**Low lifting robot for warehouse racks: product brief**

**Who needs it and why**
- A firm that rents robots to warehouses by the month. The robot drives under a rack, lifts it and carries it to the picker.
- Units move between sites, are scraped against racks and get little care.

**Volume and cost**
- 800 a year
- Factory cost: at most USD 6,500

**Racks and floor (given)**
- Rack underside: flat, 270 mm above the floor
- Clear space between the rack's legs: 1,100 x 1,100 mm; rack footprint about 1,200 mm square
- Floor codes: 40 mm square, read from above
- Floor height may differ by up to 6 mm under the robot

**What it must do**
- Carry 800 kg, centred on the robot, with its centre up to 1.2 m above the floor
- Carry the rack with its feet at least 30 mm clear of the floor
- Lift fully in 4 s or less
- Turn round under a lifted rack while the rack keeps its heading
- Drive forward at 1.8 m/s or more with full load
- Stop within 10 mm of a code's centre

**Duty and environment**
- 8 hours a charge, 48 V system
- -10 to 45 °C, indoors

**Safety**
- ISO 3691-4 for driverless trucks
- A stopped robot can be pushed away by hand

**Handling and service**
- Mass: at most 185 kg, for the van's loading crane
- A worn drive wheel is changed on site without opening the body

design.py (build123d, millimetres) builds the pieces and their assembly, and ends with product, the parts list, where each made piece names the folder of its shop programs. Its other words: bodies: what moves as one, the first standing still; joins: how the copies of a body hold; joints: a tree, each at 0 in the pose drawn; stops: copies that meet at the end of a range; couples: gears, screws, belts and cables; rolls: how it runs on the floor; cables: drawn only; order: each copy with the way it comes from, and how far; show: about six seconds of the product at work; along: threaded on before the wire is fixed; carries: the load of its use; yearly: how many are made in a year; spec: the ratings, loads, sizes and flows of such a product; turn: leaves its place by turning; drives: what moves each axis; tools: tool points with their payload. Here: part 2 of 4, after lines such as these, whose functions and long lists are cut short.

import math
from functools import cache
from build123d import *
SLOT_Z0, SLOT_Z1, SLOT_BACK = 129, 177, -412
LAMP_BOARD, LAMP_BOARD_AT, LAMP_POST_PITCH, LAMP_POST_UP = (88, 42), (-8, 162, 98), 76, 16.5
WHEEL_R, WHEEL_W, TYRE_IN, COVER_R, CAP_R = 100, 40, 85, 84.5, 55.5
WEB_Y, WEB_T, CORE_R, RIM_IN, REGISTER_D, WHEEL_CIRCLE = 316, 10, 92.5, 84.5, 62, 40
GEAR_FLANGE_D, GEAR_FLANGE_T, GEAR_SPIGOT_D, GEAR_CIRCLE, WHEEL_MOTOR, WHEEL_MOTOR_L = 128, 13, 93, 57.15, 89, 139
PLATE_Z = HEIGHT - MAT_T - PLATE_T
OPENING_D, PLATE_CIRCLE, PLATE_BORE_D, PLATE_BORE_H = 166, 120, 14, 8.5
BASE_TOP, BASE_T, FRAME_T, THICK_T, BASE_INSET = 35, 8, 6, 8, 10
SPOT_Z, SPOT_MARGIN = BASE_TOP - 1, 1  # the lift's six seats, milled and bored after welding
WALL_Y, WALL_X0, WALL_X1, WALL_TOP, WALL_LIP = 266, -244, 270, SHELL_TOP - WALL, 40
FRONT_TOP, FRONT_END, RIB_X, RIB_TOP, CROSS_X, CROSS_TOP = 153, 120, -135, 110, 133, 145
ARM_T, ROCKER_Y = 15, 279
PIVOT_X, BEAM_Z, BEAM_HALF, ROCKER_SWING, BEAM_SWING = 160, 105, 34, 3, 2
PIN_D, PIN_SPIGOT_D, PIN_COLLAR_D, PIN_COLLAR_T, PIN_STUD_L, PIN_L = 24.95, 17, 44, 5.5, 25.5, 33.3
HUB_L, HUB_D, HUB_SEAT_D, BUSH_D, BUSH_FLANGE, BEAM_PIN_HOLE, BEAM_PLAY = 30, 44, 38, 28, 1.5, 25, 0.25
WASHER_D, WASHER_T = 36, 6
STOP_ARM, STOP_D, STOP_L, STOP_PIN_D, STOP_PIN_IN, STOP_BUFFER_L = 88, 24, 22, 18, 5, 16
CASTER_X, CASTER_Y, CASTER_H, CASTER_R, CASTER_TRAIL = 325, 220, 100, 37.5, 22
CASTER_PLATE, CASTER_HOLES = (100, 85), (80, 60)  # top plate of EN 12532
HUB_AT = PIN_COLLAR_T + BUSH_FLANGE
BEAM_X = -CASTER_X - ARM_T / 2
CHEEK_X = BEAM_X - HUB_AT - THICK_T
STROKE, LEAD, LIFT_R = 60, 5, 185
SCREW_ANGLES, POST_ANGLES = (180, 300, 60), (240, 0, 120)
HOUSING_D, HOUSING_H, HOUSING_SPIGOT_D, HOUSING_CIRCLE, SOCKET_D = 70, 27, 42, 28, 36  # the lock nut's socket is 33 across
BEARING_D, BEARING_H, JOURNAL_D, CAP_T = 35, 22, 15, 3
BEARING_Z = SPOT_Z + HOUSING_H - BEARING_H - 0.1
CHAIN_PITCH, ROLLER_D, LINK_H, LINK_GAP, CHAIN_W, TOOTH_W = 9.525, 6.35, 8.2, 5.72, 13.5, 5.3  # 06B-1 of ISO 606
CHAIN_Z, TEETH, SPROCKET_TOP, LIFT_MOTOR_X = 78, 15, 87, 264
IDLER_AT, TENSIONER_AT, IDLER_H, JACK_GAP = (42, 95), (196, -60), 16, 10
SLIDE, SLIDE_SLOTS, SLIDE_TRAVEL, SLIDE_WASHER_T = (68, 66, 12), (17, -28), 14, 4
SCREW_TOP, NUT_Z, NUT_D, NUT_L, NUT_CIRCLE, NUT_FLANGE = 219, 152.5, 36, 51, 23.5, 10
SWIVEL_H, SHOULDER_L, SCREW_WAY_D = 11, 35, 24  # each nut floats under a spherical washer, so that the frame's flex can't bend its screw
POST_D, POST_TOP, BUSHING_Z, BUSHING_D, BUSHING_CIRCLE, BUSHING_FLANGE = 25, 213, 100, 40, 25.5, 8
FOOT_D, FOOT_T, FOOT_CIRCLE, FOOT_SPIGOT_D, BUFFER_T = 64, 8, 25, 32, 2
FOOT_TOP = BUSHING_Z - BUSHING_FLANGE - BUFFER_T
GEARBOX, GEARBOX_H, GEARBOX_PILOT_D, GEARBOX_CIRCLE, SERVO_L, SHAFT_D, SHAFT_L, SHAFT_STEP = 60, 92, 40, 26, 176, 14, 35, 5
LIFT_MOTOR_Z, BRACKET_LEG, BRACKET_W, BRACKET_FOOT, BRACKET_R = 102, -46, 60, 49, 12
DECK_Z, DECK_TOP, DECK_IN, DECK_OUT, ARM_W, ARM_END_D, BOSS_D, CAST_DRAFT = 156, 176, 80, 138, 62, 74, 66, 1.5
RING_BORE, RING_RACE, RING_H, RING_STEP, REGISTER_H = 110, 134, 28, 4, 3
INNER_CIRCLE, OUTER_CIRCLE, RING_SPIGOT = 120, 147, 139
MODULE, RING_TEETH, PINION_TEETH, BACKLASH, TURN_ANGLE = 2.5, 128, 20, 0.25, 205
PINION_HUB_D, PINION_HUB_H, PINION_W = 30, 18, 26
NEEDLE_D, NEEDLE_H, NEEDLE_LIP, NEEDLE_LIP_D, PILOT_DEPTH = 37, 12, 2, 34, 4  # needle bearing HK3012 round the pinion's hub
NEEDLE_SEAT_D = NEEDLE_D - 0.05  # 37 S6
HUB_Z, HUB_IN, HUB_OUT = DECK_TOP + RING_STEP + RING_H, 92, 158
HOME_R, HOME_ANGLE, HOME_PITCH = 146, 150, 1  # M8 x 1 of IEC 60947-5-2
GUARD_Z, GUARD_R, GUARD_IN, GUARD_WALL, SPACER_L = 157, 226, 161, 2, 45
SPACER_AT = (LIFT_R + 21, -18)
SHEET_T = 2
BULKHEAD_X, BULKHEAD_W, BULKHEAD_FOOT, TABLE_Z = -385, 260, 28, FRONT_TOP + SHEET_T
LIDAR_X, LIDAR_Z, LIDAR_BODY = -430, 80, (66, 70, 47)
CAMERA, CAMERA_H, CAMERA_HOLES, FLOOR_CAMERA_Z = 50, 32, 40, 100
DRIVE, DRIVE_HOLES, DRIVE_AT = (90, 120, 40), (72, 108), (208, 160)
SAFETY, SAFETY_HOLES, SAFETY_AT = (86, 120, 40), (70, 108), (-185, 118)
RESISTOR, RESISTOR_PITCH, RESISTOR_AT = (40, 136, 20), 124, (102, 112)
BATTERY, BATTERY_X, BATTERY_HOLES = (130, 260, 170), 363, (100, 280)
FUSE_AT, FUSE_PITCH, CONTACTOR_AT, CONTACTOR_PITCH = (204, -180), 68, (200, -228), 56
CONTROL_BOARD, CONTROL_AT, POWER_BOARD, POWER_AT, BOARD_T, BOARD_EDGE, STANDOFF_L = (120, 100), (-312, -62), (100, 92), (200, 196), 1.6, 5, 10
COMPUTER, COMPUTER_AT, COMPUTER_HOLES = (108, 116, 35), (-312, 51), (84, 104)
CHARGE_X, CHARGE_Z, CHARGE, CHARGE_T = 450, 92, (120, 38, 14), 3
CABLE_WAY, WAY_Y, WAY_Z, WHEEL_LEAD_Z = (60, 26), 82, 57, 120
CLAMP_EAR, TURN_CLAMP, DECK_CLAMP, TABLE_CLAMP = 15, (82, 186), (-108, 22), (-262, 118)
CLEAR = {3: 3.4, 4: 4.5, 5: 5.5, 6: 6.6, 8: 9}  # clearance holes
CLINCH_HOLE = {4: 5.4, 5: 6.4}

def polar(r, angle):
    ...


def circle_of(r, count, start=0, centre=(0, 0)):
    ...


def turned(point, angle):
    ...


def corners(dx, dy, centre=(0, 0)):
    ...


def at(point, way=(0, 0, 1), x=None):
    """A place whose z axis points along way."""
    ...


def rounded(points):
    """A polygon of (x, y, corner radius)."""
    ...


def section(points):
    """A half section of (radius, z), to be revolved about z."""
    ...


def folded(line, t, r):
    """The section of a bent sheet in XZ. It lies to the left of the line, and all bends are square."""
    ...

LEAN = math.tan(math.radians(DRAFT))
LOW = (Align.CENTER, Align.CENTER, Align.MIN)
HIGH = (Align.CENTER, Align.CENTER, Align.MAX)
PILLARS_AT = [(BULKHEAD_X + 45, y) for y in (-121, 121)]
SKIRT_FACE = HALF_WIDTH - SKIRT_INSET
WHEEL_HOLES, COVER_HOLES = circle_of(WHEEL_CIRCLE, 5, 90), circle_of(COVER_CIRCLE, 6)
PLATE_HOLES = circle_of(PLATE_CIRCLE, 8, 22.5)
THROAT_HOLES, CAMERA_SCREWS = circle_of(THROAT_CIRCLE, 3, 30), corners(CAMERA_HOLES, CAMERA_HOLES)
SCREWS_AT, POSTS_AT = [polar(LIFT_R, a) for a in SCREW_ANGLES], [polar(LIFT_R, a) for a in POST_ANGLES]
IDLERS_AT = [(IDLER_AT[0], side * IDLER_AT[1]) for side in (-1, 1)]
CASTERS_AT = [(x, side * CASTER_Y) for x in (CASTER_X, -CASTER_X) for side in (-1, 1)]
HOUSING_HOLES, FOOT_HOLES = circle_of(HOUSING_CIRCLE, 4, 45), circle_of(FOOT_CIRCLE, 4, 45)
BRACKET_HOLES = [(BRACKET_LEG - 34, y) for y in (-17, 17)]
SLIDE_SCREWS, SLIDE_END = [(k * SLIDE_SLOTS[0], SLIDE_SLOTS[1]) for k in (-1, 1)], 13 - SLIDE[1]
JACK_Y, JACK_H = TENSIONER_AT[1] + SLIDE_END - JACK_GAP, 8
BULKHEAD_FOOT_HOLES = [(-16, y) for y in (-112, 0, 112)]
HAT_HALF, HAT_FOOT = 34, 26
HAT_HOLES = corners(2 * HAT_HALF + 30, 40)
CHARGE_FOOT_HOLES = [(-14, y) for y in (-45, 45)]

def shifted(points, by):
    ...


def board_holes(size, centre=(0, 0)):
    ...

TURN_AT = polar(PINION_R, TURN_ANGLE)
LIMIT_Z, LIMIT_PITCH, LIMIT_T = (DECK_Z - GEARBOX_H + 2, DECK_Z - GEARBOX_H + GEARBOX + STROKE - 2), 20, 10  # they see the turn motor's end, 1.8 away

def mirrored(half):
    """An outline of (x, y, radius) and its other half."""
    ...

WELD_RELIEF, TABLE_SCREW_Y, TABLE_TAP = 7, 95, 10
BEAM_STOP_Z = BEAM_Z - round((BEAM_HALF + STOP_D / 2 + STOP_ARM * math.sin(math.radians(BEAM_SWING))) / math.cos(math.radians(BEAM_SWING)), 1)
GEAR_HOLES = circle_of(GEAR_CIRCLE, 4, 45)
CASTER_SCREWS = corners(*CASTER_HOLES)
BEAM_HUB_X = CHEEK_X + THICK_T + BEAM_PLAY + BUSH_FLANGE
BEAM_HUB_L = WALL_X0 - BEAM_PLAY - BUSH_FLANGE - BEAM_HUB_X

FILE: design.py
def hub_profile(length, shoulder):
    bore, seat, body = BUSH_D / 2, HUB_SEAT_D / 2 - 0.05, HUB_D / 2
    return [(bore + 0.5, 0), (seat - 0.5, 0), (seat, 0.5), (seat, shoulder), (body, shoulder), (body, length - 1), (body - 1, length), (bore + 0.5, length), (bore, length - 0.5), (bore, 0.5)]


PIVOT_HUB_PROFILE, BEAM_HUB_PROFILE = hub_profile(HUB_L, ARM_T), hub_profile(BEAM_HUB_L, BEAM_X + ARM_T - BEAM_HUB_X)


def make_pivot_hub():
    with BuildPart() as part:
        revolve(section(PIVOT_HUB_PROFILE))
    return part.part


def make_beam_hub():
    with BuildPart() as part:
        revolve(section(BEAM_HUB_PROFILE))
    return part.part


PIN_END, PIN_SPIGOT_L, PIN_RELIEF, END_TAP_DEPTH = PIN_COLLAR_T + PIN_L, 3.5, 2.5, 18
STUD_D, STUD_ROOT, JOURNAL_FILLET = 16, 6.85, 0.8


def tapped_end(z, way):
    """A blind M8 hole in a shaft's end, with its drill's hole beyond the thread."""
    return section([(0, z), (4, z), (4, z + way * END_TAP_DEPTH), (3.4, z + way * END_TAP_DEPTH), (3.4, z + way * (END_TAP_DEPTH + 4)), (0, z + way * (END_TAP_DEPTH + 5.2))])


def make_pivot_pin():
    """z = 0 is the face that seats on the frame; the stud is M16 x 1.5."""
    r, spigot, relief = PIN_D / 2, PIN_SPIGOT_D / 2 - 0.02, -PIN_SPIGOT_L - PIN_RELIEF
    with BuildPart() as part:
        revolve(section([(0, -PIN_STUD_L), (STUD_D / 2 - 1, -PIN_STUD_L), (STUD_D / 2, 1 - PIN_STUD_L), (STUD_D / 2, relief), (STUD_ROOT, relief), (STUD_ROOT, -PIN_SPIGOT_L), (STUD_D / 2, -PIN_SPIGOT_L), (spigot, 0.5 - PIN_SPIGOT_L), (spigot, 0),
                         (PIN_COLLAR_D / 2, 0), (PIN_COLLAR_D / 2, PIN_COLLAR_T), (r, PIN_COLLAR_T, JOURNAL_FILLET), (r, PIN_END - 0.8), (r - 0.8, PIN_END), (0, PIN_END)]))
        revolve(tapped_end(PIN_END, -1), mode=Mode.SUBTRACT)
    return part.part


BEAM_PIN_L = WALL_X0 + THICK_T - CHEEK_X + BEAM_PLAY


def make_beam_pin():
    """It lies in the cheek and the front wall, with an end washer outside each."""
    with BuildPart() as part:
        Cylinder(PIN_D / 2, BEAM_PIN_L, align=LOW)
        chamfer(part.edges().filter_by(GeomType.CIRCLE), 1)
        for z, way in ((0, 1), (BEAM_PIN_L, -1)):
            revolve(tapped_end(z, way), mode=Mode.SUBTRACT)
    return part.part


SINK_D = 18  # for ISO 10642 M8
END_WASHER_PROFILE = [(CLEAR[8] / 2, 0), (WASHER_D / 2, 0), (WASHER_D / 2, WASHER_T - 1), (WASHER_D / 2 - 1, WASHER_T), (SINK_D / 2, WASHER_T), (CLEAR[8] / 2, WASHER_T - (SINK_D - CLEAR[8]) / 2)]


def make_end_washer():
    with BuildPart() as part:
        revolve(section(END_WASHER_PROFILE))
    return part.part


# ======== Lift
HOUSING_SEAT, SPIGOT_L, HOUSING_MOUTH_D, SHOULDER_T = BEARING_Z - SPOT_Z, 5, 30, 4


def spigot(d):
    """Its corners, from the end up to the seat; it has 0.04 of play in its pilot bore."""
    r = d / 2 - 0.02
    return [(r - 0.8, -SPIGOT_L), (r, 0.8 - SPIGOT_L), (r, 0)]


HOUSING_PROFILE = [(SOCKET_D / 2, -SPIGOT_L), *spigot(HOUSING_SPIGOT_D), (HOUSING_D / 2, 0), (HOUSING_D / 2, HOUSING_H), (BEARING_D / 2 + 0.5, HOUSING_H), (BEARING_D / 2, HOUSING_H - 0.5),
                   (BEARING_D / 2, HOUSING_SEAT), (HOUSING_MOUTH_D / 2, HOUSING_SEAT), (HOUSING_MOUTH_D / 2, HOUSING_SEAT - SHOULDER_T), (SOCKET_D / 2, HOUSING_SEAT - SHOULDER_T)]


def make_bearing_housing():
    with BuildPart() as part:
        revolve(section(HOUSING_PROFILE))  # seat 35 H7 for a pair of 7202
        with Locations(*HOUSING_HOLES):
            Hole(CLEAR[6] / 2)
    return part.part


def make_bearing_cap():
    with BuildPart() as part:
        Cylinder(HOUSING_D / 2, CAP_T, align=LOW)
        Hole(HOUSING_MOUTH_D / 2)
        with Locations(*HOUSING_HOLES):
            Hole(CLEAR[6] / 2)
    return part.part


POST_L, FOOT_H, FOOT_VENT_D = POST_TOP - SPOT_Z, FOOT_TOP - SPOT_Z, 18
FOOT_BORE = POST_D - 0.055  # a press fit, with the foot warmed
FOOT_PROFILE = [(FOOT_VENT_D / 2, -SPIGOT_L), *spigot(FOOT_SPIGOT_D), (FOOT_D / 2, 0), (FOOT_D / 2, FOOT_T), (WASHER_D / 2, FOOT_T, 1), (WASHER_D / 2, FOOT_H),
                (FOOT_BORE / 2 + 0.5, FOOT_H), (FOOT_BORE / 2, FOOT_H - 0.5), (FOOT_BORE / 2, 0), (FOOT_VENT_D / 2, 0)]


def make_post_foot():
    with BuildPart() as part:
        revolve(section(FOOT_PROFILE))
        with Locations(*FOOT_HOLES):
            Hole(CLEAR[6] / 2)
    return part.part


def make_guide_post():
    with BuildPart() as part:
        Cylinder(POST_D / 2, POST_L, align=LOW)
        chamfer(part.edges().filter_by(GeomType.CIRCLE), 1)
        revolve(tapped_end(POST_L, -1), mode=Mode.SUBTRACT)
    return part.part


IDLER_Z, SLIDE_TOP = CHAIN_Z - IDLER_H / 2, BASE_TOP + SLIDE[2]
IDLER_POST_D, IDLER_POST_L, TENSIONER_POST_L = 24, IDLER_Z - BASE_TOP, IDLER_Z - SLIDE_TOP


def post_profile(length):
    return [(4.25, 0), (IDLER_POST_D / 2, 0), (IDLER_POST_D / 2, length - 5), (7, length), (4.25, length)]


def make_idler_post():
    with BuildPart() as part:
        revolve(section(post_profile(IDLER_POST_L)))
    return part.part


def make_tensioner_post():
    with BuildPart() as part:
        revolve(section(post_profile(TENSIONER_POST_L)))
    return part.part


def make_tensioner_slide():
    """About its idler's axis. The jack screw pushes it toward +y, and two screws clamp it."""
    with BuildPart() as part:
        with BuildSketch():
            add(rounded(mirrored([(SLIDE[0] / 2, SLIDE_END, 4), (SLIDE[0] / 2, -12, 8), (13, SLIDE_END + SLIDE[1], 8)])))
            with Locations(*SLIDE_SCREWS):
                SlotCenterToCenter(SLIDE_TRAVEL, CLEAR[8], rotation=90, mode=Mode.SUBTRACT)
        extrude(amount=SLIDE[2])
        Hole(8 / 2)
    return part.part


GEARBOX_HOLES = circle_of(GEARBOX_CIRCLE, 4, 45)
BRACKET_H = LIFT_MOTOR_Z - BASE_TOP
BRACKET_LINE = [(BRACKET_LEG - BRACKET_FOOT, 0), (BRACKET_LEG, 0), (BRACKET_LEG, BRACKET_H - THICK_T), (GEARBOX / 2 + 2, BRACKET_H - THICK_T)]


def make_motor_bracket():
    """About the motor sprocket's axis."""
    with BuildPart() as part:
        extrude(folded(BRACKET_LINE, THICK_T, BRACKET_R), BRACKET_W / 2, both=True)
        with Locations((0, 0, BRACKET_H)):
            Hole(GEARBOX_PILOT_D / 2 + 0.1, THICK_T)
            with Locations(*GEARBOX_HOLES):
                Hole(CLEAR[5] / 2, THICK_T)
        with Locations(*BRACKET_HOLES):
            Hole(CLEAR[8] / 2)
    return part.part


# ======== Carrier and turntable
DECK_T = DECK_TOP - DECK_Z
NUT_HOLES = [(0, k * NUT_CIRCLE) for k in (-1, 1)]  # two of the pattern of DIN 69051
BUSHING_HOLES = circle_of(BUSHING_CIRCLE, 4, 45)
INNER_HOLES, OUTER_HOLES = circle_of(INNER_CIRCLE, 8, 22.5), circle_of(OUTER_CIRCLE, 8)
SPACERS_AT, HOME_AT = [turned(SPACER_AT, a) for a in SCREW_ANGLES], polar(HOME_R, HOME_ANGLE)
TURN_HOLES = [(TURN_AT[0] + x, TURN_AT[1] + y) for x, y in GEARBOX_HOLES]
BOSS_TAP_DEPTH, TURN_SINK, TURN_SINK_D, CLAMP_TAP_DEPTH = 14, 6, 9.5, 10
DECK_CLAMP_HOLE = (DECK_CLAMP[0] + CLAMP_EAR, DECK_CLAMP[1])


def round_lift(holes, angles):
    return [turned((LIFT_R + x, y), a) for a in angles for x, y in holes]


def deck_outline():
    with BuildSketch() as sketch:
        Circle(DECK_OUT)
        with PolarLocations(LIFT_R - 35, 6):
            Rectangle(70, ARM_W)
        with PolarLocations(LIFT_R, 6):
            Circle(ARM_END_D / 2)
        with Locations(TURN_AT):
            Circle(ARM_END_D / 2 + 1)
        add(rounded([(-100, -10, 0), (-LIFT_R - 15, -10, 0), (TURN_AT[0] - 15, TURN_AT[1] - 28, 0), (-80, TURN_AT[1] - 28, 0)]))
        with Locations(HOME_AT):
            Circle(13)
        fillet(sketch.vertices(), 5)
    return sketch.face()


@cache
def carrier_casting(stock=0):
    """As cast, z = 0 at the ring's seat; with stock on the bosses' ends."""
    slope = math.tan(math.radians(CAST_DRAFT))
    with BuildPart() as part:
        extrude(deck_outline(), DECK_T, dir=(0, 0, -1))
        draft(part.faces().filter_by(Plane.XY, reverse=True), Plane.XY, -CAST_DRAFT)
        Cone(DECK_IN + DECK_T * slope, DECK_IN, DECK_T, align=HIGH, mode=Mode.SUBTRACT)
        for places, z in ((SCREWS_AT, NUT_Z), (POSTS_AT, BUSHING_Z)):
            h = DECK_Z - z + stock
            with Locations(*[(x, y, -DECK_T) for x, y in places]):
                Cone(BOSS_D / 2 - h * slope, BOSS_D / 2, h, align=HIGH)
        fillet([e for e in part.edges().filter_by(GeomType.CIRCLE) if abs(e.radius - BOSS_D / 2) < 0.01], 3)
    return part.part


def blind_tap(d, core, depth):
    """From z = 0 upward."""
    return section([(0, 0), (d / 2, 0), (d / 2, depth), (core / 2, depth), (core / 2, depth + 3), (0, depth + 3 + 0.18 * core)])


def make_carrier():
    with BuildPart() as part:
        add(carrier_casting())
        revolve(section([(DECK_IN, 0), (RING_BORE - 0.03, 0), (RING_BORE - 0.03, REGISTER_H - 0.5), (RING_BORE - 0.53, REGISTER_H), (DECK_IN, REGISTER_H)]))
        for places, d in ((SCREWS_AT, SCREW_WAY_D), (round_lift(NUT_HOLES, SCREW_ANGLES), CLEAR[8]), (POSTS_AT, BUSHING_D), ([TURN_AT], NEEDLE_LIP_D), (INNER_HOLES + [HOME_AT], 8), (THROAT_HOLES, 4)):
            with Locations(*places):
                Hole(d / 2)
        with Locations((*TURN_AT, -DECK_T)):
            Cylinder(GEARBOX_PILOT_D / 2, PILOT_DEPTH, align=LOW, mode=Mode.SUBTRACT)
            Cylinder(NEEDLE_SEAT_D / 2, DECK_T - NEEDLE_LIP, align=LOW, mode=Mode.SUBTRACT)
        with Locations(*TURN_HOLES):
            CounterBoreHole(CLEAR[5] / 2, TURN_SINK_D / 2, TURN_SINK)
        for places, d, core, depth in (([at((*p, BUSHING_Z - DECK_TOP)) for p in round_lift(BUSHING_HOLES, POST_ANGLES)], 5, 4.2, BOSS_TAP_DEPTH),
                                       ([at((*p, 0), (0, 0, -1)) for p in SPACERS_AT], 4, 3.3, BOSS_TAP_DEPTH), ([at((*DECK_CLAMP_HOLE, -DECK_T))], 4, 3.3, CLAMP_TAP_DEPTH)):
            hole = revolve(blind_tap(d, core, depth), mode=Mode.PRIVATE)
            with Locations(*places):
                add(hole, mode=Mode.SUBTRACT)
    return part.part


def gear(teeth, phase=0):
    """Involute spur teeth of 20 degrees; the first stands at the angle phase."""
    pitch = MODULE * teeth / 2
    base, root, tip = pitch * math.cos(math.radians(20)), pitch - 1.25 * MODULE, pitch + MODULE
    involute = lambda r: math.degrees(math.tan(a := math.acos(min(base / r, 1))) - a)
    half = lambda r: math.degrees((math.pi * MODULE - BACKLASH) / (4 * pitch)) + involute(pitch) - involute(r)
    start = max(base, root + 0.3 * MODULE)
    radii = [start + (tip - start) * f for f in (0, 0.1, 0.3, 0.6, 1)]
    foot = min(half(start) + math.degrees(0.3 * MODULE / root), 170 / teeth)
    with BuildLine() as tooth:
        for side in (-1, 1):
            Spline(*[polar(r, side * half(r)) for r in radii])
            TangentArc(polar(start, side * half(start)), polar(root, side * foot), tangent=polar(-1, side * half(start)))
        ThreePointArc(polar(tip, -half(tip)), (tip, 0), polar(tip, half(tip)))
        Line(polar(root, foot), polar(root, 360 / teeth - foot))
    return Face(Wire([edge.rotate(Axis.Z, phase + 360 * k / teeth) for k in range(teeth) for edge in tooth.edges()]))


KEY, KEYWAY_TO = 5, 2.3  # DIN 6885 A 5 x 5


def keyway(bore):
    return rounded([(0, -KEY / 2, 0), (bore / 2 + KEYWAY_TO, -KEY / 2, 0), (bore / 2 + KEYWAY_TO, KEY / 2, 0), (0, KEY / 2, 0)])


def make_pinion():
    with BuildPart() as part:
        Cylinder(PINION_HUB_D / 2, PINION_HUB_H, align=LOW)
        extrude(Pos(0, 0, PINION_HUB_H) * gear(PINION_TEETH), PINION_W, dir=(0, 0, 1))
        fillet([e for e in part.edges().filter_by(GeomType.CIRCLE) if abs(e.radius - PINION_HUB_D / 2) < 0.01 and e.center().Z > 1], JOURNAL_FILLET)
        Hole(SHAFT_D / 2)
        chamfer(part.edges().filter_by(GeomType.CIRCLE).group_by(Axis.Z)[0], 0.5)
        extrude(keyway(SHAFT_D), PINION_HUB_H + PINION_W, mode=Mode.SUBTRACT)
    return part.part


HUB_T, HUB_RECESS = PLATE_Z - HUB_Z, REGISTER_H + 0.5


def make_plate_hub():
    with BuildPart() as part:
        revolve(section([(HUB_IN, HUB_RECESS), (RING_SPIGOT, HUB_RECESS), (RING_SPIGOT, 0), (HUB_OUT, 0), (HUB_OUT, HUB_T), (HUB_IN, HUB_T)]))
        with Locations(*[(x, y, HUB_T) for x, y in OUTER_HOLES]):
            CounterBoreHole(CLEAR[8] / 2, PLATE_BORE_D / 2, PLATE_BORE_H)
        with Locations(*PLATE_HOLES):
            Hole(8 / 2)
    return part.part


GUARD_H = DECK_TOP + SPACER_L - GUARD_Z


def make_lift_cover():
    """It rises with the carrier and shuts the gap under the plate; z = 0 is the underside of its top."""
    inner = GUARD_R - GUARD_WALL
    with BuildPart() as part:
        revolve(section([(GUARD_IN, 0), (inner, 0, 5), (inner + GUARD_H * LEAN, -GUARD_H), (GUARD_R + GUARD_H * LEAN, -GUARD_H), (GUARD_R - GUARD_WALL * LEAN, GUARD_WALL, 5 + GUARD_WALL), (GUARD_IN, GUARD_WALL)]))
        with Locations(*SPACERS_AT):
            Hole(CLEAR[5] / 2)
    return part.part


# ======== Brackets and boards
BULKHEAD_LINE = [(-BULKHEAD_FOOT, 0), (SHEET_T, 0), (SHEET_T, FRONT_TOP - BASE_TOP), (WALL_X0 + THICK_T + 2 - BULKHEAD_X, FRONT_TOP - BASE_TOP)]
LIDAR_BRACKET_HOLES = [(y, LIDAR_Z - 22) for y in (-22, 22)]
SPEAKER_AT, SPEAKER_PITCH = (-84, 76), 68
SPEAKER_HOLES = [(SPEAKER_AT[0] + k * SPEAKER_PITCH / 2, SPEAKER_AT[1]) for k in (-1, 1)]
TABLE_NUTS = corners(*COMPUTER_HOLES[::-1], COMPUTER_AT) + [(TABLE_CLAMP[0] - CLAMP_EAR, TABLE_CLAMP[1])]
TABLE_SCREWS = [(WALL_X0 + THICK_T / 2, y) for y in (-TABLE_SCREW_Y, TABLE_SCREW_Y)]
STANDOFF_D = 4.2


def make_bulkhead():
    """Its top is a table over the beam, for the control board and the computer."""
    on_table = ((TABLE_NUTS, CLINCH_HOLE[4]), (PILLARS_AT, CLINCH_HOLE[5]), (board_holes(CONTROL_BOARD, CONTROL_AT), STANDOFF_D), (TABLE_SCREWS, CLEAR[4]))
    with BuildPart() as part:
        extrude(folded(BULKHEAD_LINE, SHEET_T, SHEET_T), BULKHEAD_W / 2, both=True)
        with Locations(*[at((SHEET_T, y, z - BASE_TOP), (1, 0, 0)) for y, z in LIDAR_BRACKET_HOLES + SPEAKER_HOLES]):
            Hole(CLINCH_HOLE[4] / 2, SHEET_T)
        with Locations(*BULKHEAD_FOOT_HOLES):
            Hole(CLEAR[5] / 2)
        for places, d in on_table:
            with Locations(*shifted(places, (-BULKHEAD_X, 0))):
                Hole(d / 2)
    return part.part


LIDAR_LINE = [(0, -32), (0, 0), (LIDAR_X - BULKHEAD_X - 26, 0)]


def make_lidar_bracket():
    with BuildPart() as part:
        extrude(folded(LIDAR_LINE, SHEET_T, SHEET_T), LIDAR_BODY[1] / 2, both=True)
        with Locations(*[(LIDAR_X - BULKHEAD_X + x, y) for x, y in CAMERA_SCREWS]):
            Hole(CLEAR[3] / 2)
        with Locations(*[at((0, y, z - LIDAR_Z), (1, 0, 0)) for y, z in LIDAR_BRACKET_HOLES]):
            Hole(CLEAR[4] / 2, SHEET_T)
    return part.part


HAT_H = FLOOR_CAMERA_Z - BASE_TOP - SHEET_T
HAT_LINE = [(-HAT_HALF - HAT_FOOT, 0), (-HAT_HALF, 0), (-HAT_HALF, HAT_H), (HAT_HALF, HAT_H), (HAT_HALF, 0), (HAT_HALF + HAT_FOOT, 0)]


def make_camera_bracket():
    with BuildPart() as part:
        extrude(folded(HAT_LINE, SHEET_T, SHEET_T), 30, both=True)
        Hole(18)
        with Locations(*CAMERA_SCREWS):
            Hole(CLEAR[3] / 2)
        with Locations(*HAT_HOLES):
            Hole(CLEAR[5] / 2)
    return part.part


CHARGE_LINE = [(-21, 0), (0, 0), (0, CHARGE_Z + CHARGE[1] / 2 - BASE_TOP)]
CHARGE_HOLES = corners(CHARGE[0] - 16, CHARGE[1] - 16)


def make_charge_bracket():
    with BuildPart() as part:
        extrude(folded(CHARGE_LINE, CHARGE_T, CHARGE_T), CHARGE[0] / 2, both=True)
        with Locations(*CHARGE_FOOT_HOLES):
            Hole(CLEAR[5] / 2)
        with BuildSketch(Plane((0, 0, CHARGE_Z - BASE_TOP), x_dir=(0, 1, 0), z_dir=(1, 0, 0))):
            RectangleRounded(60, 24, 3)
            with Locations(*CHARGE_HOLES):
                Circle(CLEAR[4] / 2)
        extrude(amount=-CHARGE_T, mode=Mode.SUBTRACT)
    return part.part


LAMP_BOARD_HOLES = [(k * LAMP_POST_PITCH / 2, LAMP_POST_UP) for k in (-1, 1)]
LAMP_PLUG = (0, 13)
CONTROL_INPUTS = ("power button", "reset button", "start button", "home", "lower limit", "upper limit")
CONTROL_LAMPS = ("front left lamp", "front right lamp", "rear left lamp", "rear right lamp")
CONTROL_PLUGS = {"power board": (-50, -12), "safety controller": (-50, 14), "computer": (-36, 41),
                 **{name: (14 * k - 36, -42) for k, name in enumerate(CONTROL_INPUTS)}, **{name: (11 * k + 9, 42) for k, name in enumerate(CONTROL_LAMPS)}}
POWER_PLUGS = {"battery": (32, -35), "brake release": (19, -35), "drives": (4, -35), "computer": (-13, -35), "control board": (-29, -35)}  # the last two lie flat, toward -y
PEG_D, PEG_AHEAD, PEG_PITCH = 3, 5.82, 4.7  # the snap pegs of right-angle Micro-Fit 3.0 headers
POWER_PEGS = [(POWER_PLUGS[name][0] + k * PEG_PITCH / 2, POWER_PLUGS[name][1] - PEG_AHEAD) for name, k in (("computer", 0), ("control board", -1), ("control board", 1))]


def bare_board(size, holes):
    with BuildPart() as part:
        with BuildSketch():
            RectangleRounded(*size, 3)
            with Locations(*holes):
                Circle(1.6, mode=Mode.SUBTRACT)
        extrude(amount=BOARD_T)
    return part.part


def make_control_board():
    return bare_board(CONTROL_BOARD, board_holes(CONTROL_BOARD))


def make_power_board():
    with BuildPart() as part:
        add(bare_board(POWER_BOARD, board_holes(POWER_BOARD)))
        with Locations(*POWER_PEGS):
            Hole(PEG_D / 2)
    return part.part


def make_lamp_board():
    return bare_board(LAMP_BOARD, LAMP_BOARD_HOLES)


# ======== Bought parts, to their outer sizes
def socket(across, top, depth):
    with BuildPart() as part:
        with BuildSketch(Plane.XY.offset(top)):
            RegularPolygon(across / 2, 6, major_radius=False)
        extrude(amount=-depth)
    return part.part


def shank(d, length):
    tip = min(0.12 * d, 0.6)
    return [(0, -length), (d / 2 - tip, -length), (d / 2, tip - length)]


@cache
def cap_screw(d, length):  # ISO 4762
    head, key = {3: (5.5, 2.5), 4: (7, 3), 5: (8.5, 4), 6: (10, 5), 8: (13, 6)}[d]
    with BuildPart() as part:
        revolve(section(shank(d, length) + [(d / 2, 0), (head / 2, 0), (head / 2, 0.9 * d), (head / 2 - 0.1 * d, d), (0, d)]))
        add(socket(key, d, 0.55 * d), mode=Mode.SUBTRACT)
    return part.part


@cache
def button_screw(d, length):  # ISO 7380
    head, key = {3: (5.7, 2), 4: (7.6, 2.5), 5: (9.5, 3), 6: (10.5, 4)}[d]
    with BuildPart() as part:
        revolve(section(shank(d, length) + [(d / 2, 0), (head / 2, 0), (head / 2, 0.08 * d), (0.45 * head, 0.22 * d), (0.4 * d + 0.3, 0.55 * d), (0, 0.55 * d)]))
        add(socket(key, 0.55 * d, 0.35 * d), mode=Mode.SUBTRACT)
    return part.part


def sunk_screw():  # ISO 10642 M8 x 20
    with BuildPart() as part:
        revolve(section(shank(8, 20) + [(4, -4.96), (8.96, 0), (0, 0)]))
        add(socket(5, 0, 3.5), mode=Mode.SUBTRACT)
    return part.part


def tapping_screw():  # 2.9 x 9.5
    with BuildPart() as part:
        revolve(section([(0, -9.5), (0.3, -9.5), (1.45, -7.2), (1.45, 0), (2.75, 0), (2.75, 1.4), (1.8, 2.4), (0, 2.4)]))
        with Locations((0, 0, 2.4)):
            Box(3, 0.6, 2.4, mode=Mode.SUBTRACT)
            Box(0.6, 3, 2.4, mode=Mode.SUBTRACT)
    return part.part


def hex_nut(d, across, h):
    with BuildPart() as part:
        with BuildSketch():
            RegularPolygon(across / 2, 6, major_radius=False, rotation=30)
            Circle(d / 2, mode=Mode.SUBTRACT)
        extrude(amount=h)
    return part.part


def hex_screw(d, length):  # ISO 4017
    across, h = {8: (13, 5.3)}[d]
    with BuildPart() as part:
        revolve(section(shank(d, length) + [(d / 2, 0), (0, 0)]))
        with BuildSketch():
            RegularPolygon(across / 2, 6, major_radius=False)
        extrude(amount=h)
    return part.part


def ring(*profile):
    with BuildPart() as part:
        revolve(section(profile))
    return part.part


def sleeve(bore, d, h):
    return ring((bore / 2, 0), (d / 2, 0), (d / 2, h), (bore / 2, h))


def clinch_nut(d):
    body = {4: 7.9, 5: 8.7}[d]
    return ring((d / 2, -0.9), (CLINCH_HOLE[d] / 2, -0.9), (CLINCH_HOLE[d] / 2, 0), (body / 2, 0), (body / 2, 2), (d / 2, 2))


def flanged_bush():
    return ring((12.5, 1 - BUSH_FLANGE), (13.5, -BUSH_FLANGE), (17.5, -BUSH_FLANGE), (17.5, 0), (BUSH_D / 2, 0), (BUSH_D / 2, 10), (12.5, 10))


GEAR_CASE_L, GEAR_OUT_Z, GEAR_BACK, GLAND_X, GLAND_L = ARM_T + 1, WEB_Y - ROCKER_Y, -GEAR_FLANGE_T - WHEEL_MOTOR_L, 14, 14


def wheel_gearmotor():
    with BuildPart() as part:
        revolve(section([(0, -GEAR_FLANGE_T), (GEAR_FLANGE_D / 2, -GEAR_FLANGE_T), (GEAR_FLANGE_D / 2, 0), (GEAR_SPIGOT_D / 2 - 0.02, 0), (GEAR_SPIGOT_D / 2 - 0.02, GEAR_CASE_L - 1), (GEAR_SPIGOT_D / 2 - 1, GEAR_CASE_L), (30, GEAR_CASE_L), (30, -8), (0, -8)]))
        with BuildSketch(Plane.XY.offset(-GEAR_FLANGE_T)) as stator:
            Rectangle(WHEEL_MOTOR, WHEEL_MOTOR)
            chamfer(stator.vertices(), 12)
        extrude(amount=-100)
        with BuildSketch(Plane.XY.offset(-GEAR_FLANGE_T - 100)):  # brake and encoder
            RectangleRounded(WHEEL_MOTOR - 3, WHEEL_MOTOR - 3, 22)
        extrude(amount=100 - WHEEL_MOTOR_L)
        with Locations(*[(k * GLAND_X, WHEEL_LEAD_Z - WHEEL_R, GEAR_BACK) for k in (-1, 1)]):
            Cylinder(11, GLAND_L, align=HIGH)
        with Locations(*GEAR_HOLES):
            Hole(8 / 2, GEAR_FLANGE_T)
    return part.part


def wheel_output():
    top = GEAR_OUT_Z + WEB_T + 2
    with BuildPart() as part:
        revolve(section([(0, -7.9), (29.97, -7.9), (29.97, GEAR_CASE_L + 0.5), (45.5, GEAR_CASE_L + 0.5), (45.5, GEAR_OUT_Z), (REGISTER_D / 2 - 0.02, GEAR_OUT_Z), (REGISTER_D / 2 - 0.02, top - 1), (REGISTER_D / 2 - 1, top), (0, top)]))
        with Locations(*[(x, y, GEAR_OUT_Z) for x, y in WHEEL_HOLES]):
            Hole(5 / 2, 12)
    return part.part


SERVO_AXIS, SERVO_PLUGS, SERVO_PLUG_H = GEARBOX / 2 - GEARBOX_H, (138, 160), 14


def angle_gearmotor():
    """The shaft points along +z, the motor along +y."""
    with BuildPart() as part:
        with BuildSketch():
            RectangleRounded(GEARBOX, GEARBOX, 7)
        extrude(amount=-GEARBOX_H)
        Cylinder(GEARBOX_PILOT_D / 2 - 0.02, 3, align=LOW)
        with Locations(at((0, 20, SERVO_AXIS), (0, 1, 0))):
            Cylinder(GEARBOX / 2 - 3, 32, align=LOW)
        with BuildSketch(Plane((0, 50, SERVO_AXIS), x_dir=(1, 0, 0), z_dir=(0, 1, 0))) as stator:
            Rectangle(GEARBOX, GEARBOX)
            chamfer(stator.vertices(), 7)
        extrude(amount=SERVO_L - 50)
        with Locations(*[(0, y, SERVO_AXIS + GEARBOX / 2) for y in SERVO_PLUGS]):
            Box(26, 16, SERVO_PLUG_H, align=LOW)
        with Locations((0, 0, 3)):
            Hole(8.5, 23)
        with Locations(*GEARBOX_HOLES):
            Hole(5 / 2, 13)
    return part.part


KEY_L, KEY_DEPTH, SHAFT_KEY_Z = 25, 3, 20


def key_shape(depth):
    """Along z, standing out toward +x from x = 0."""
    with BuildPart() as part:
        with BuildSketch(Plane.YZ):
            SlotOverall(KEY_L, KEY, rotation=90)
        extrude(amount=depth)
    return part.part


def gearmotor_shaft():
    with BuildPart() as part:
        revolve(section([(0, -19.9), (8.47, -19.9), (8.47, SHAFT_STEP), (SHAFT_D / 2 - 0.01, SHAFT_STEP), (SHAFT_D / 2 - 0.01, SHAFT_L - 0.5), (SHAFT_D / 2 - 0.5, SHAFT_L), (2.5, SHAFT_L), (2.5, SHAFT_L - 15), (0, SHAFT_L - 15)]))
        with Locations((SHAFT_D / 2 - KEY_DEPTH, 0, SHAFT_KEY_Z)):
            add(key_shape(KEY), mode=Mode.SUBTRACT)
    return part.part


LOCKNUT_H, SCREW_KEY_Z, NUT_TOP = 8, 74, NUT_Z - SWIVEL_H
SCREW_Z0 = BEARING_Z - LOCKNUT_H - 2


def ball_screw():
    with BuildPart() as part:
        revolve(section([(0, SCREW_Z0), (JOURNAL_D / 2 - 0.7, SCREW_Z0), (JOURNAL_D / 2, SCREW_Z0 + 0.7), (JOURNAL_D / 2, SPROCKET_TOP), (10, SPROCKET_TOP), (10, SCREW_TOP - 1), (9, SCREW_TOP), (0, SCREW_TOP)]))
        with Locations((JOURNAL_D / 2 - KEY_DEPTH, 0, SCREW_KEY_Z)):
            add(key_shape(KEY), mode=Mode.SUBTRACT)
        add(socket(8, SCREW_TOP, 8), mode=Mode.SUBTRACT)  # a key holds it here while its lock nut is tightened
    return part.part


def ball_nut():
    """Flange up; z = 0 is the flange's face."""
    with BuildPart() as part:
        Cylinder(29, NUT_FLANGE, align=HIGH)
        Box(44, 60, 2 * NUT_FLANGE, mode=Mode.INTERSECT)
        Cylinder(NUT_D / 2, NUT_L, align=HIGH)
        Hole(10.03)
        with Locations(*NUT_HOLES):
            Hole(6 / 2, NUT_FLANGE)
    return part.part


BALL_R, BALL_TOUCH = 27, (13.5, 4.8)  # DIN 6319 for M20: a ball face in a cone of 120 degrees


def ball_washer():
    centre = BALL_TOUCH[1] - math.sqrt(BALL_R**2 - BALL_TOUCH[0] ** 2)
    with BuildPart() as part:
        add(sleeve(21, NUT_D, SWIVEL_H))
        with Locations((0, 0, centre)):
            Sphere(BALL_R, mode=Mode.INTERSECT)
    return part.part


def cone_seat():
    cone = [(r, BALL_TOUCH[1] + (BALL_TOUCH[0] - r) * math.tan(math.radians(30))) for r in (11.6, 15.5)]
    return ring(*cone, (NUT_D / 2, cone[1][1]), (NUT_D / 2, SWIVEL_H), (cone[0][0], SWIVEL_H))


def shoulder_screw():
    """z = 0 is the end of its shoulder."""
    top = SHOULDER_L + 5.5
    with BuildPart() as part:
        revolve(section(shank(6, 11) + [(3, 0), (4, 0), (4, SHOULDER_L), (6.5, SHOULDER_L), (6.5, top - 0.6), (5.9, top), (0, top)]))
        add(socket(4, top, 3.3), mode=Mode.SUBTRACT)
    return part.part


def guide_bushing():
    with BuildPart() as part:
        Cylinder(31, BUSHING_FLANGE, align=HIGH)
        Cylinder(BUSHING_D / 2 - 0.02, 59 - BUSHING_FLANGE, align=LOW)
        Hole(POST_D / 2 + 0.05)
        with Locations(*BUSHING_HOLES):
            Hole(CLEAR[5] / 2, BUSHING_FLANGE)
    return part.part


def lock_nut():  # slots as KM2
    with BuildPart() as part:
        revolve(section([(JOURNAL_D / 2, 0), (12.5, 0), (12.5, LOCKNUT_H - 1.5), (10.5, LOCKNUT_H), (JOURNAL_D / 2, LOCKNUT_H)]))
        with PolarLocations(12.5, 4):
            Box(4, 4, 20, mode=Mode.SUBTRACT)
    return part.part


# The chain's wheels, anticlockwise: 1 inside its loop, -1 outside
CHAIN_R, TIP_R, MOTOR_AT = TEETH * CHAIN_PITCH / (2 * math.pi), 24.6, (LIFT_MOTOR_X, 0)
CHAIN_WHEELS = [(SCREWS_AT[0], 1), (IDLERS_AT[0], -1), (SCREWS_AT[1], 1), (TENSIONER_AT, -1), (MOTOR_AT, 1), (SCREWS_AT[2], 1), (IDLERS_AT[1], -1)]


@cache
def chain_line(out=0):
    """The line of the chain's pins, or one so far outside it."""
    wheels = [(Vector(c), side * CHAIN_R + out) for c, side in CHAIN_WHEELS]
    spans = []
    for (a, ra), (b, rb) in zip(wheels, wheels[1:] + wheels[:1]):
        normal = (b - a).normalized().rotate(Axis.Z, -math.degrees(math.acos((ra - rb) / (b - a).length)))
        spans.append((a + normal * ra, b + normal * rb))
    with BuildLine() as line:
        for (p, q), (r, _) in zip(spans, spans[1:] + spans[:1]):
            Line(p, q)
            TangentArc(q, r, tangent=q - p)
    return line.wire()


LINKS = round(chain_line().length / CHAIN_PITCH)
ROLLERS_AT = [chain_line() @ (k / LINKS) for k in range(LINKS)]


def meshed(centre):
    """The place of a sprocket that is turned to take the chain's rollers."""
    way = min((roller - Vector(centre) for roller in ROLLERS_AT), key=lambda v: round(v.length, 3))
    return Pos(*centre) * Rot(0, 0, math.degrees(math.atan2(way.Y, way.X)))


def chain():
    with BuildPart() as part:
        for side in (-1, 1):
            with BuildSketch(Plane.XY.offset(side * LINK_GAP / 2)):
                add(Face(chain_line(LINK_H / 2), [chain_line(-LINK_H / 2)]))
            extrude(amount=(CHAIN_W - LINK_GAP) / 2, dir=(0, 0, side))
        with Locations(*ROLLERS_AT):
            Cylinder(ROLLER_D / 2, LINK_GAP)
    return part.part


def sprocket_teeth():
    seat, flank = ROLLER_D / 2 + 0.2, math.radians(22)
    apex = CHAIN_R - seat / math.sin(flank)
    gap = rounded([(apex, 0, seat), (apex + 13, -13 * math.tan(flank), 0), (apex + 13, 13 * math.tan(flank), 0)])
    with BuildPart() as part:
        with BuildSketch(Plane.XY.offset(CHAIN_Z)):
            Circle(TIP_R)
            with PolarLocations(0, TEETH):
                add(gap, mode=Mode.SUBTRACT)
        extrude(amount=TOOTH_W / 2, both=True)
    return part.part


def sprocket(bore, z0, z1):
    """Its hub reaches from z0 to z1; the nose at z0 touches only a bearing's inner ring."""
    with BuildPart() as part:
        add(sprocket_teeth())
        revolve(section([(0, z0), (11.5, z0), (11.5, z0 + 2), (14, z0 + 2), (14, z1), (0, z1)]))
        with Locations((0, 0, z1)):
            Hole(bore / 2, z1 - z0)
        extrude(Pos(0, 0, z0) * keyway(bore), z1 - z0, mode=Mode.SUBTRACT)
    return part.part


IDLER_RACE = [(7, 0), (7, 5.5), (9, 5.5), (9, IDLER_H - 5.5), (7, IDLER_H - 5.5), (7, IDLER_H)]

def idler_sprocket():
    with BuildPart() as part:
        add(sprocket_teeth())
        with Locations((0, 0, CHAIN_Z)):
            Cylinder(14, IDLER_H - 2)
            Cylinder(7.05, IDLER_H, mode=Mode.SUBTRACT)
            Cylinder(9.05, IDLER_H - 10.9, mode=Mode.SUBTRACT)
    return part.part


def slewing_inner():
    with BuildPart() as part:
        add(sleeve(2 * RING_BORE, 2 * RING_RACE - 1, RING_H))
        with Locations((0, 0, (RING_H + RING_STEP) / 2)):  # the row of balls
            Torus(RING_RACE, 5)
        with Locations(*[(x, y, RING_H) for x, y in INNER_HOLES]):
            CounterBoreHole(CLEAR[8] / 2, PLATE_BORE_D / 2, PLATE_BORE_H)
    return part.part


def slewing_outer():
    top, body = RING_STEP + RING_H, MODULE * (RING_TEETH / 2 - 1.6)
    with BuildPart() as part:
        extrude(Pos(0, 0, RING_STEP + 1) * gear(RING_TEETH, TURN_ANGLE + 180 / RING_TEETH), PINION_W - 4, dir=(0, 0, 1))
        revolve(section([(0, RING_STEP), (body, RING_STEP), (body, top), (RING_SPIGOT - 0.05, top), (RING_SPIGOT - 0.05, top + REGISTER_H - 0.7), (RING_SPIGOT - 0.75, top + REGISTER_H), (0, top + REGISTER_H)]))
        Hole(RING_RACE + 0.5)
        with Locations((0, 0, top / 2)):
            Torus(RING_RACE, 5.03, mode=Mode.SUBTRACT)
        with Locations(*[(x, y, top) for x, y in OUTER_HOLES]):
            Hole(8 / 2, 18)
        with Locations((*HOME_AT, RING_STEP)):  # index mark for the home sensor
            Cylinder(5, 5, align=LOW, mode=Mode.SUBTRACT)
    return part.part


CASTER_PLATE_T, CASTER_NECK = 8, 14


def caster_plate():
    with BuildPart() as part:
        with BuildSketch():
            RectangleRounded(*CASTER_PLATE, 8)
        extrude(amount=-CASTER_PLATE_T)
        Cylinder(30, CASTER_NECK, align=HIGH)
        with Locations((0, 0, -4)):
            Cylinder(10, CASTER_NECK, align=HIGH, mode=Mode.SUBTRACT)
        with Locations(*CASTER_SCREWS):
            Hole(CLEAR[8] / 2)
    return part.part


def caster_fork():
    axle = CASTER_R - CASTER_H
    with BuildPart() as part:
        revolve(section([(0, -4.1), (9.97, -4.1), (9.97, -CASTER_NECK), (31, -CASTER_NECK), (31, -CASTER_NECK - 7), (0, -CASTER_NECK - 7)]))
        extrude(Plane.XZ * rounded([(-26, -CASTER_NECK - 7, 0), (CASTER_TRAIL - 8, axle - 14, 10), (CASTER_TRAIL + 16, axle - 14, 12), (28, -CASTER_NECK - 7, 0)]), 6, both=True)
        with Locations(at((CASTER_TRAIL, 0, axle), (0, 1, 0))):
            Cylinder(6, 14, mode=Mode.SUBTRACT)
    return part.part


def caster_wheels():
    half = [(5.97, 6.1), (10, 6.1), (10, 7), (CASTER_R, 7, 2), (CASTER_R, 25, 2), (28, 25), (27, 22), (10, 22), (10, 25), (0, 25)]
    return ring(*[(p[0], -p[1], *p[2:]) for p in half[::-1]], *half)


def housing(size, radius=3, ears=None, holes=(), hole_d=0, plugs=(), plug=(0, 0, 0)):
    """A cased unit standing on z = 0, with a mounting flange and plugs on top."""
    with BuildPart() as part:
        with BuildSketch():
            RectangleRounded(*size[:2], radius)
        extrude(amount=size[2])
        if ears:
            with BuildSketch():
                RectangleRounded(*ears[:2], radius)
                with Locations(*holes):
                    Circle(hole_d / 2, mode=Mode.SUBTRACT)
            extrude(amount=ears[2])
        if plugs:
            with Locations(*[(x, y, size[2]) for x, y in plugs]):
                Box(*plug, align=LOW)
    return part.part


EAR_T, PLUG_H = 4, 10
DRIVE_PLUG, DRIVE_PITCH = (24, 18, PLUG_H), (30, 23)
DRIVE_PLUGS = [(i * DRIVE_PITCH[0], j * DRIVE_PITCH[1]) for i in (-1, 0, 1) for j in (-1.5, -0.5, 0.5, 1.5)]
SAFETY_PLUG, SAFETY_PITCH = (18, 16, PLUG_H), (28, 32)
COMPUTER_PLUG, COMPUTER_PITCH = (16, 14, 8), (40, 32)


def nine(pitch):
    return [(i * pitch[0], j * pitch[1]) for j in (-1, 0, 1) for i in (-1, 0, 1)]


def eared(size, holes, d, plugs=(), plug=(0, 0, 0)):
    """A cased unit with a flange at each end."""
    return housing((size[0], size[1] - 24, size[2]), 3, (*size[:2], EAR_T), holes, CLEAR[d], plugs, plug)


BATTERY_SOCKETS, SOCKET_T = {"left": (-102, 150), "right": (102, 84)}, 2  # y and z on its front
CHARGE_PLUG_Z = 125


def battery():
    with BuildPart() as part:
        add(housing(BATTERY, 6, (BATTERY[0], BATTERY_HOLES[1] + 16, EAR_T), corners(*BATTERY_HOLES), CLEAR[6]))
        with Locations(*[(-BATTERY[0] / 2, y, z - BASE_TOP) for y, z in BATTERY_SOCKETS.values()]):  # keyed sockets
            Box(2 * SOCKET_T, 40, 50)
        with Locations((BATTERY[0] / 2, 0, CHARGE_PLUG_Z)):
            Box(32, 40, 20)
    return part.part


def fuse_holder():
    return housing((26, FUSE_PITCH - 14, 42), 3, (26, FUSE_PITCH + 12, EAR_T), [(0, k * FUSE_PITCH / 2) for k in (-1, 1)], CLEAR[4], [(0, -18), (0, 18)], (14, 12, 10))


def contactor():
    return housing((42, 42, 42), 12, (42, CONTACTOR_PITCH + 14, EAR_T), [(0, k * CONTACTOR_PITCH / 2) for k in (-1, 1)], CLEAR[4], [(0, -11), (0, 11)], (14, 12, 10))


def speaker():
    with BuildPart() as part:
        add(housing((54, 44, 16), 6, (SPEAKER_PITCH + 12, 44, EAR_T), [(k * SPEAKER_PITCH / 2, 0) for k in (-1, 1)], CLEAR[4]))
        with Locations((0, 0, 16)):
            Cone(8, 19, 5, align=HIGH, mode=Mode.SUBTRACT)
    return part.part


def charging_plate():
    with BuildPart() as part:
        add(housing((*CHARGE[:2], CHARGE[2] - 2)))
        with Locations((0, -9, CHARGE[2]), (0, 9, CHARGE[2])):  # the two contact bars
            Box(CHARGE[0] - 24, 11, 2, align=HIGH)
        Box(54, 20, 17, align=HIGH)
        with Locations(*CHARGE_HOLES):
            Cylinder(2, 10, align=LOW, mode=Mode.SUBTRACT)
    return part.part


def camera():
    """It looks along +z from its mounting face."""
    with BuildPart() as part:
        with BuildSketch():
            RectangleRounded(CAMERA, CAMERA, 5)
        extrude(amount=-CAMERA_H)
        revolve(section([(0, 0), (17, 0), (17, 2), (9, 2), (9, 3), (7, 3), (6, 1.5), (0, 1.5)]))
        with Locations(at((-CAMERA / 2, 0, -20), (-1, 0, 0))):
            Cylinder(6, 8, align=LOW)
        with Locations(*CAMERA_SCREWS):
            Hole(3 / 2, 8)
    return part.part


def lidar():
    """About the axis of its head."""
    shoulder, head = SLOT_Z0 + 6 - LIDAR_Z, 34
    with BuildPart() as part:
        with Locations(((LIDAR_BODY[0] - CAMERA) / 2, 0)):
            add(housing(LIDAR_BODY, 5))
        add(housing((CAMERA, CAMERA, shoulder), 5))
        revolve(section([(0, shoulder), (23, shoulder), (21.5, shoulder + head, 2), (0, shoulder + head)]))
        with Locations(*CAMERA_SCREWS):
            Cylinder(3 / 2, 8, align=LOW, mode=Mode.SUBTRACT)
    return part.part


def limit_switch():
    with BuildPart() as part:
        add(housing((LIMIT_PITCH + 10, 16, LIMIT_T), 2))
        with Locations((-LIMIT_PITCH / 2, 0, LIMIT_T), (LIMIT_PITCH / 2, 0, LIMIT_T)):
            CounterBoreHole(CLEAR[3] / 2, 3.1, 3)
    return part.part


def home_sensor():
    with BuildPart() as part:
        Cylinder(4, DECK_T + RING_STEP - 1, align=LOW)
        Cylinder(4, 14, align=HIGH)
        with Locations((0, 0, -4)):
            add(hex_nut(8, 13, 4))
    return part.part


CLIP, CLIP_X, CLIP_Z, FLOOR_CLIP_X, FLOOR_CLIP_Y = (14, 22, 29), (-90, 62), 194, (-60, 80), 64


def cable_clip():
    with BuildPart() as part:
        Box(CLIP[0] + 10, CLIP[1], 1.5, align=LOW)
        with BuildSketch(Plane.YZ):
            with Locations((0, CLIP[2] / 2)):
                Rectangle(*CLIP[1:])
                RectangleRounded(CLIP[1] - 3, CLIP[2] - 3, 2, mode=Mode.SUBTRACT)
        extrude(amount=CLIP[0] / 2, both=True)
    return part.part


def cable_clamp():
    """A saddle with an ear for its screw."""
    with BuildPart() as part:
        add(cable_clip())
        with Locations((CLAMP_EAR, 0)):
            Box(2 * CLAMP_EAR - CLIP[0], CLIP[1], 2, align=LOW)
            Hole(CLEAR[4] / 2)
    return part.part


def grommet():
    """z = 0 is the middle of the plate."""
    with BuildPart() as part:
        with BuildSketch():
            SlotOverall(CABLE_WAY[0] + 4, CABLE_WAY[1] + 4)
        extrude(amount=THICK_T / 2 + 1.5, both=True)
        with BuildSketch():
            SlotOverall(CABLE_WAY[0] + 6, CABLE_WAY[1] + 6)
            SlotOverall(*CABLE_WAY, mode=Mode.SUBTRACT)
        extrude(amount=THICK_T / 2, both=True, mode=Mode.SUBTRACT)
        with BuildSketch():
            SlotOverall(CABLE_WAY[0] - 4, CABLE_WAY[1] - 4)
        extrude(amount=THICK_T, both=True, mode=Mode.SUBTRACT)
    return part.part


PILLAR_L = WALL_TOP - TABLE_Z
SPACERS = {3: (5.5, STANDOFF_L, 6, 8), 4: (8, SPACER_L, 8, 12), 5: (8, PILLAR_L, 6, 12)}  # across flats, length, stud, tapped depth


def spacer(d):
    across_flats, length, stud, depth = SPACERS[d]
    with BuildPart() as part:
        add(hex_nut(d, across_flats, length))
        Cylinder(d / 2 + 0.5, length - depth, align=LOW)
        Cylinder(d / 2, stud, align=HIGH)
    return part.part


STOP_L_BEHIND, BUTTON_BEHIND = 42, 26


def stop_button():
    return ring((0, -STOP_L_BEHIND), (10.5, -STOP_L_BEHIND), (10.5, -16), (11, -16), (11, 0), (14, 0), (14, 2), (11, 2), (11, 4), (16, 4), (16, 9, 2), (8, 10.5), (0, 10.5))


def push_button():
    return ring((0, -BUTTON_BEHIND), (5.5, -BUTTON_BEHIND), (5.5, -14), (6, -14), (6, 0), (8, 0), (8, 1.5, 0.8), (5.5, 1.5), (5.5, 2.2, 0.5), (0, 2.2))


# ======== Places
UP, DOWN, FORE, AFT, LEFT, RIGHT = (0, 0, 1), (0, 0, -1), (-1, 0, 0), (1, 0, 0), (0, -1, 0), (0, 1, 0)
FLIP, SIDES, ENDS = Rot(180, 0, 0), (-1, 1), (Rot(0, 0, 0), Rot(0, 0, 180))


def spots(place, points, z=0, flip=False):
    return [place * Pos(x, y, z) * (FLIP if flip else Pos()) for x, y in points]


def each(places, points, z=0, flip=False):
    return [spot for place in places for spot in spots(place, points, z, flip)]


def outward(side, x, y, z):
    return at((x, side * y, z), (0, side, 0), (-side, 0, 0))


def across(x, y, z):
    return at((x, y, z), AFT, RIGHT)


WHEELS = [outward(s, 0, WEB_Y, WHEEL_R) for s in SIDES]
GEARMOTORS = [outward(s, 0, ROCKER_Y, WHEEL_R) for s in SIDES]
TRIMS = [outward(s, 0, SKIRT_FACE, WHEEL_R) for s in SIDES]
ROCKERS = [outward(-1, 0, y, WHEEL_R) for y in (ROCKER_Y, -ROCKER_Y - ARM_T)]
PIVOTS = [outward(s, PIVOT_X, WALL_Y + FRAME_T, WHEEL_R) for s in SIDES]
STOPS = [outward(s, PIVOT_X + STOP_ARM, WALL_Y + FRAME_T, WHEEL_R) for s in SIDES] + [across(CHEEK_X + THICK_T, s * STOP_ARM, BEAM_STOP_Z) for s in SIDES]
HUBS = [(p * Pos(0, 0, HUB_AT), HUB_L) for p in PIVOTS] + [(across(BEAM_HUB_X, 0, BEAM_Z), BEAM_HUB_L)]
BEAM_PIN = across(CHEEK_X, 0, BEAM_Z)
CASTERS = [Pos(x, y, CASTER_H) for x, y in CASTERS_AT]  # rear left, rear right, front left, front right
PADS = [c * Rot(0, 0, a) for c, a in zip(CASTERS, (90, -90, -90, 90))]
SCREWS, IDLERS = [meshed(p) for p in SCREWS_AT], [meshed(p) for p in (*IDLERS_AT, TENSIONER_AT)]
NUTS = [Rot(0, 0, a) * Pos(LIFT_R, 0, NUT_TOP) for a in SCREW_ANGLES]
POSTS = [Rot(0, 0, a) * Pos(LIFT_R, 0) for a in POST_ANGLES]
HOUSINGS, FEET = spots(Pos(), SCREWS_AT, SPOT_Z), spots(Pos(), POSTS_AT, SPOT_Z)
WASHERS = [p * Pos(0, 0, PIN_END) for p in PIVOTS] + [BEAM_PIN * FLIP, BEAM_PIN * Pos(0, 0, BEAM_PIN_L)] + spots(Pos(), POSTS_AT, POST_TOP)
LIFT_MOTOR, BRACKET = at((*MOTOR_AT, LIFT_MOTOR_Z), DOWN, FORE), Pos(*MOTOR_AT, BASE_TOP) * Rot(0, 0, 90)
TURN_MOTOR = Pos(*TURN_AT, DECK_Z) * Rot(0, 0, 180)
SHAFTS = [meshed(MOTOR_AT) * Pos(0, 0, LIFT_MOTOR_Z) * FLIP, TURN_MOTOR * Rot(0, 0, TURN_ANGLE)]
MOTOR_HUB_L = SHAFT_L - SHAFT_STEP + 1
SHAFT_ENDS = [SHAFTS[0] * Pos(0, 0, SHAFT_STEP + MOTOR_HUB_L), SHAFTS[1] * Pos(0, 0, SHAFT_STEP + PINION_HUB_H + PINION_W)]
SLIDE_SEATS, JACK_L = spots(Pos(*TENSIONER_AT), SLIDE_SCREWS, SLIDE_TOP), 35
JACK = at((TENSIONER_AT[0], JACK_Y - THICK_T, BASE_TOP + JACK_H), LEFT, UP)


def on_wall(side, x, z, along=AFT):
    return at((x, side * WALL_Y, z), (0, -side, 0), along)


DRIVES = [on_wall(s, *DRIVE_AT, UP) for s in SIDES]
LIMITS = [on_wall(-1, TURN_AT[0], z) for z in LIMIT_Z]
SAFETY_PLACE, RESISTOR_PLACE = on_wall(1, *SAFETY_AT), on_wall(1, *RESISTOR_AT)
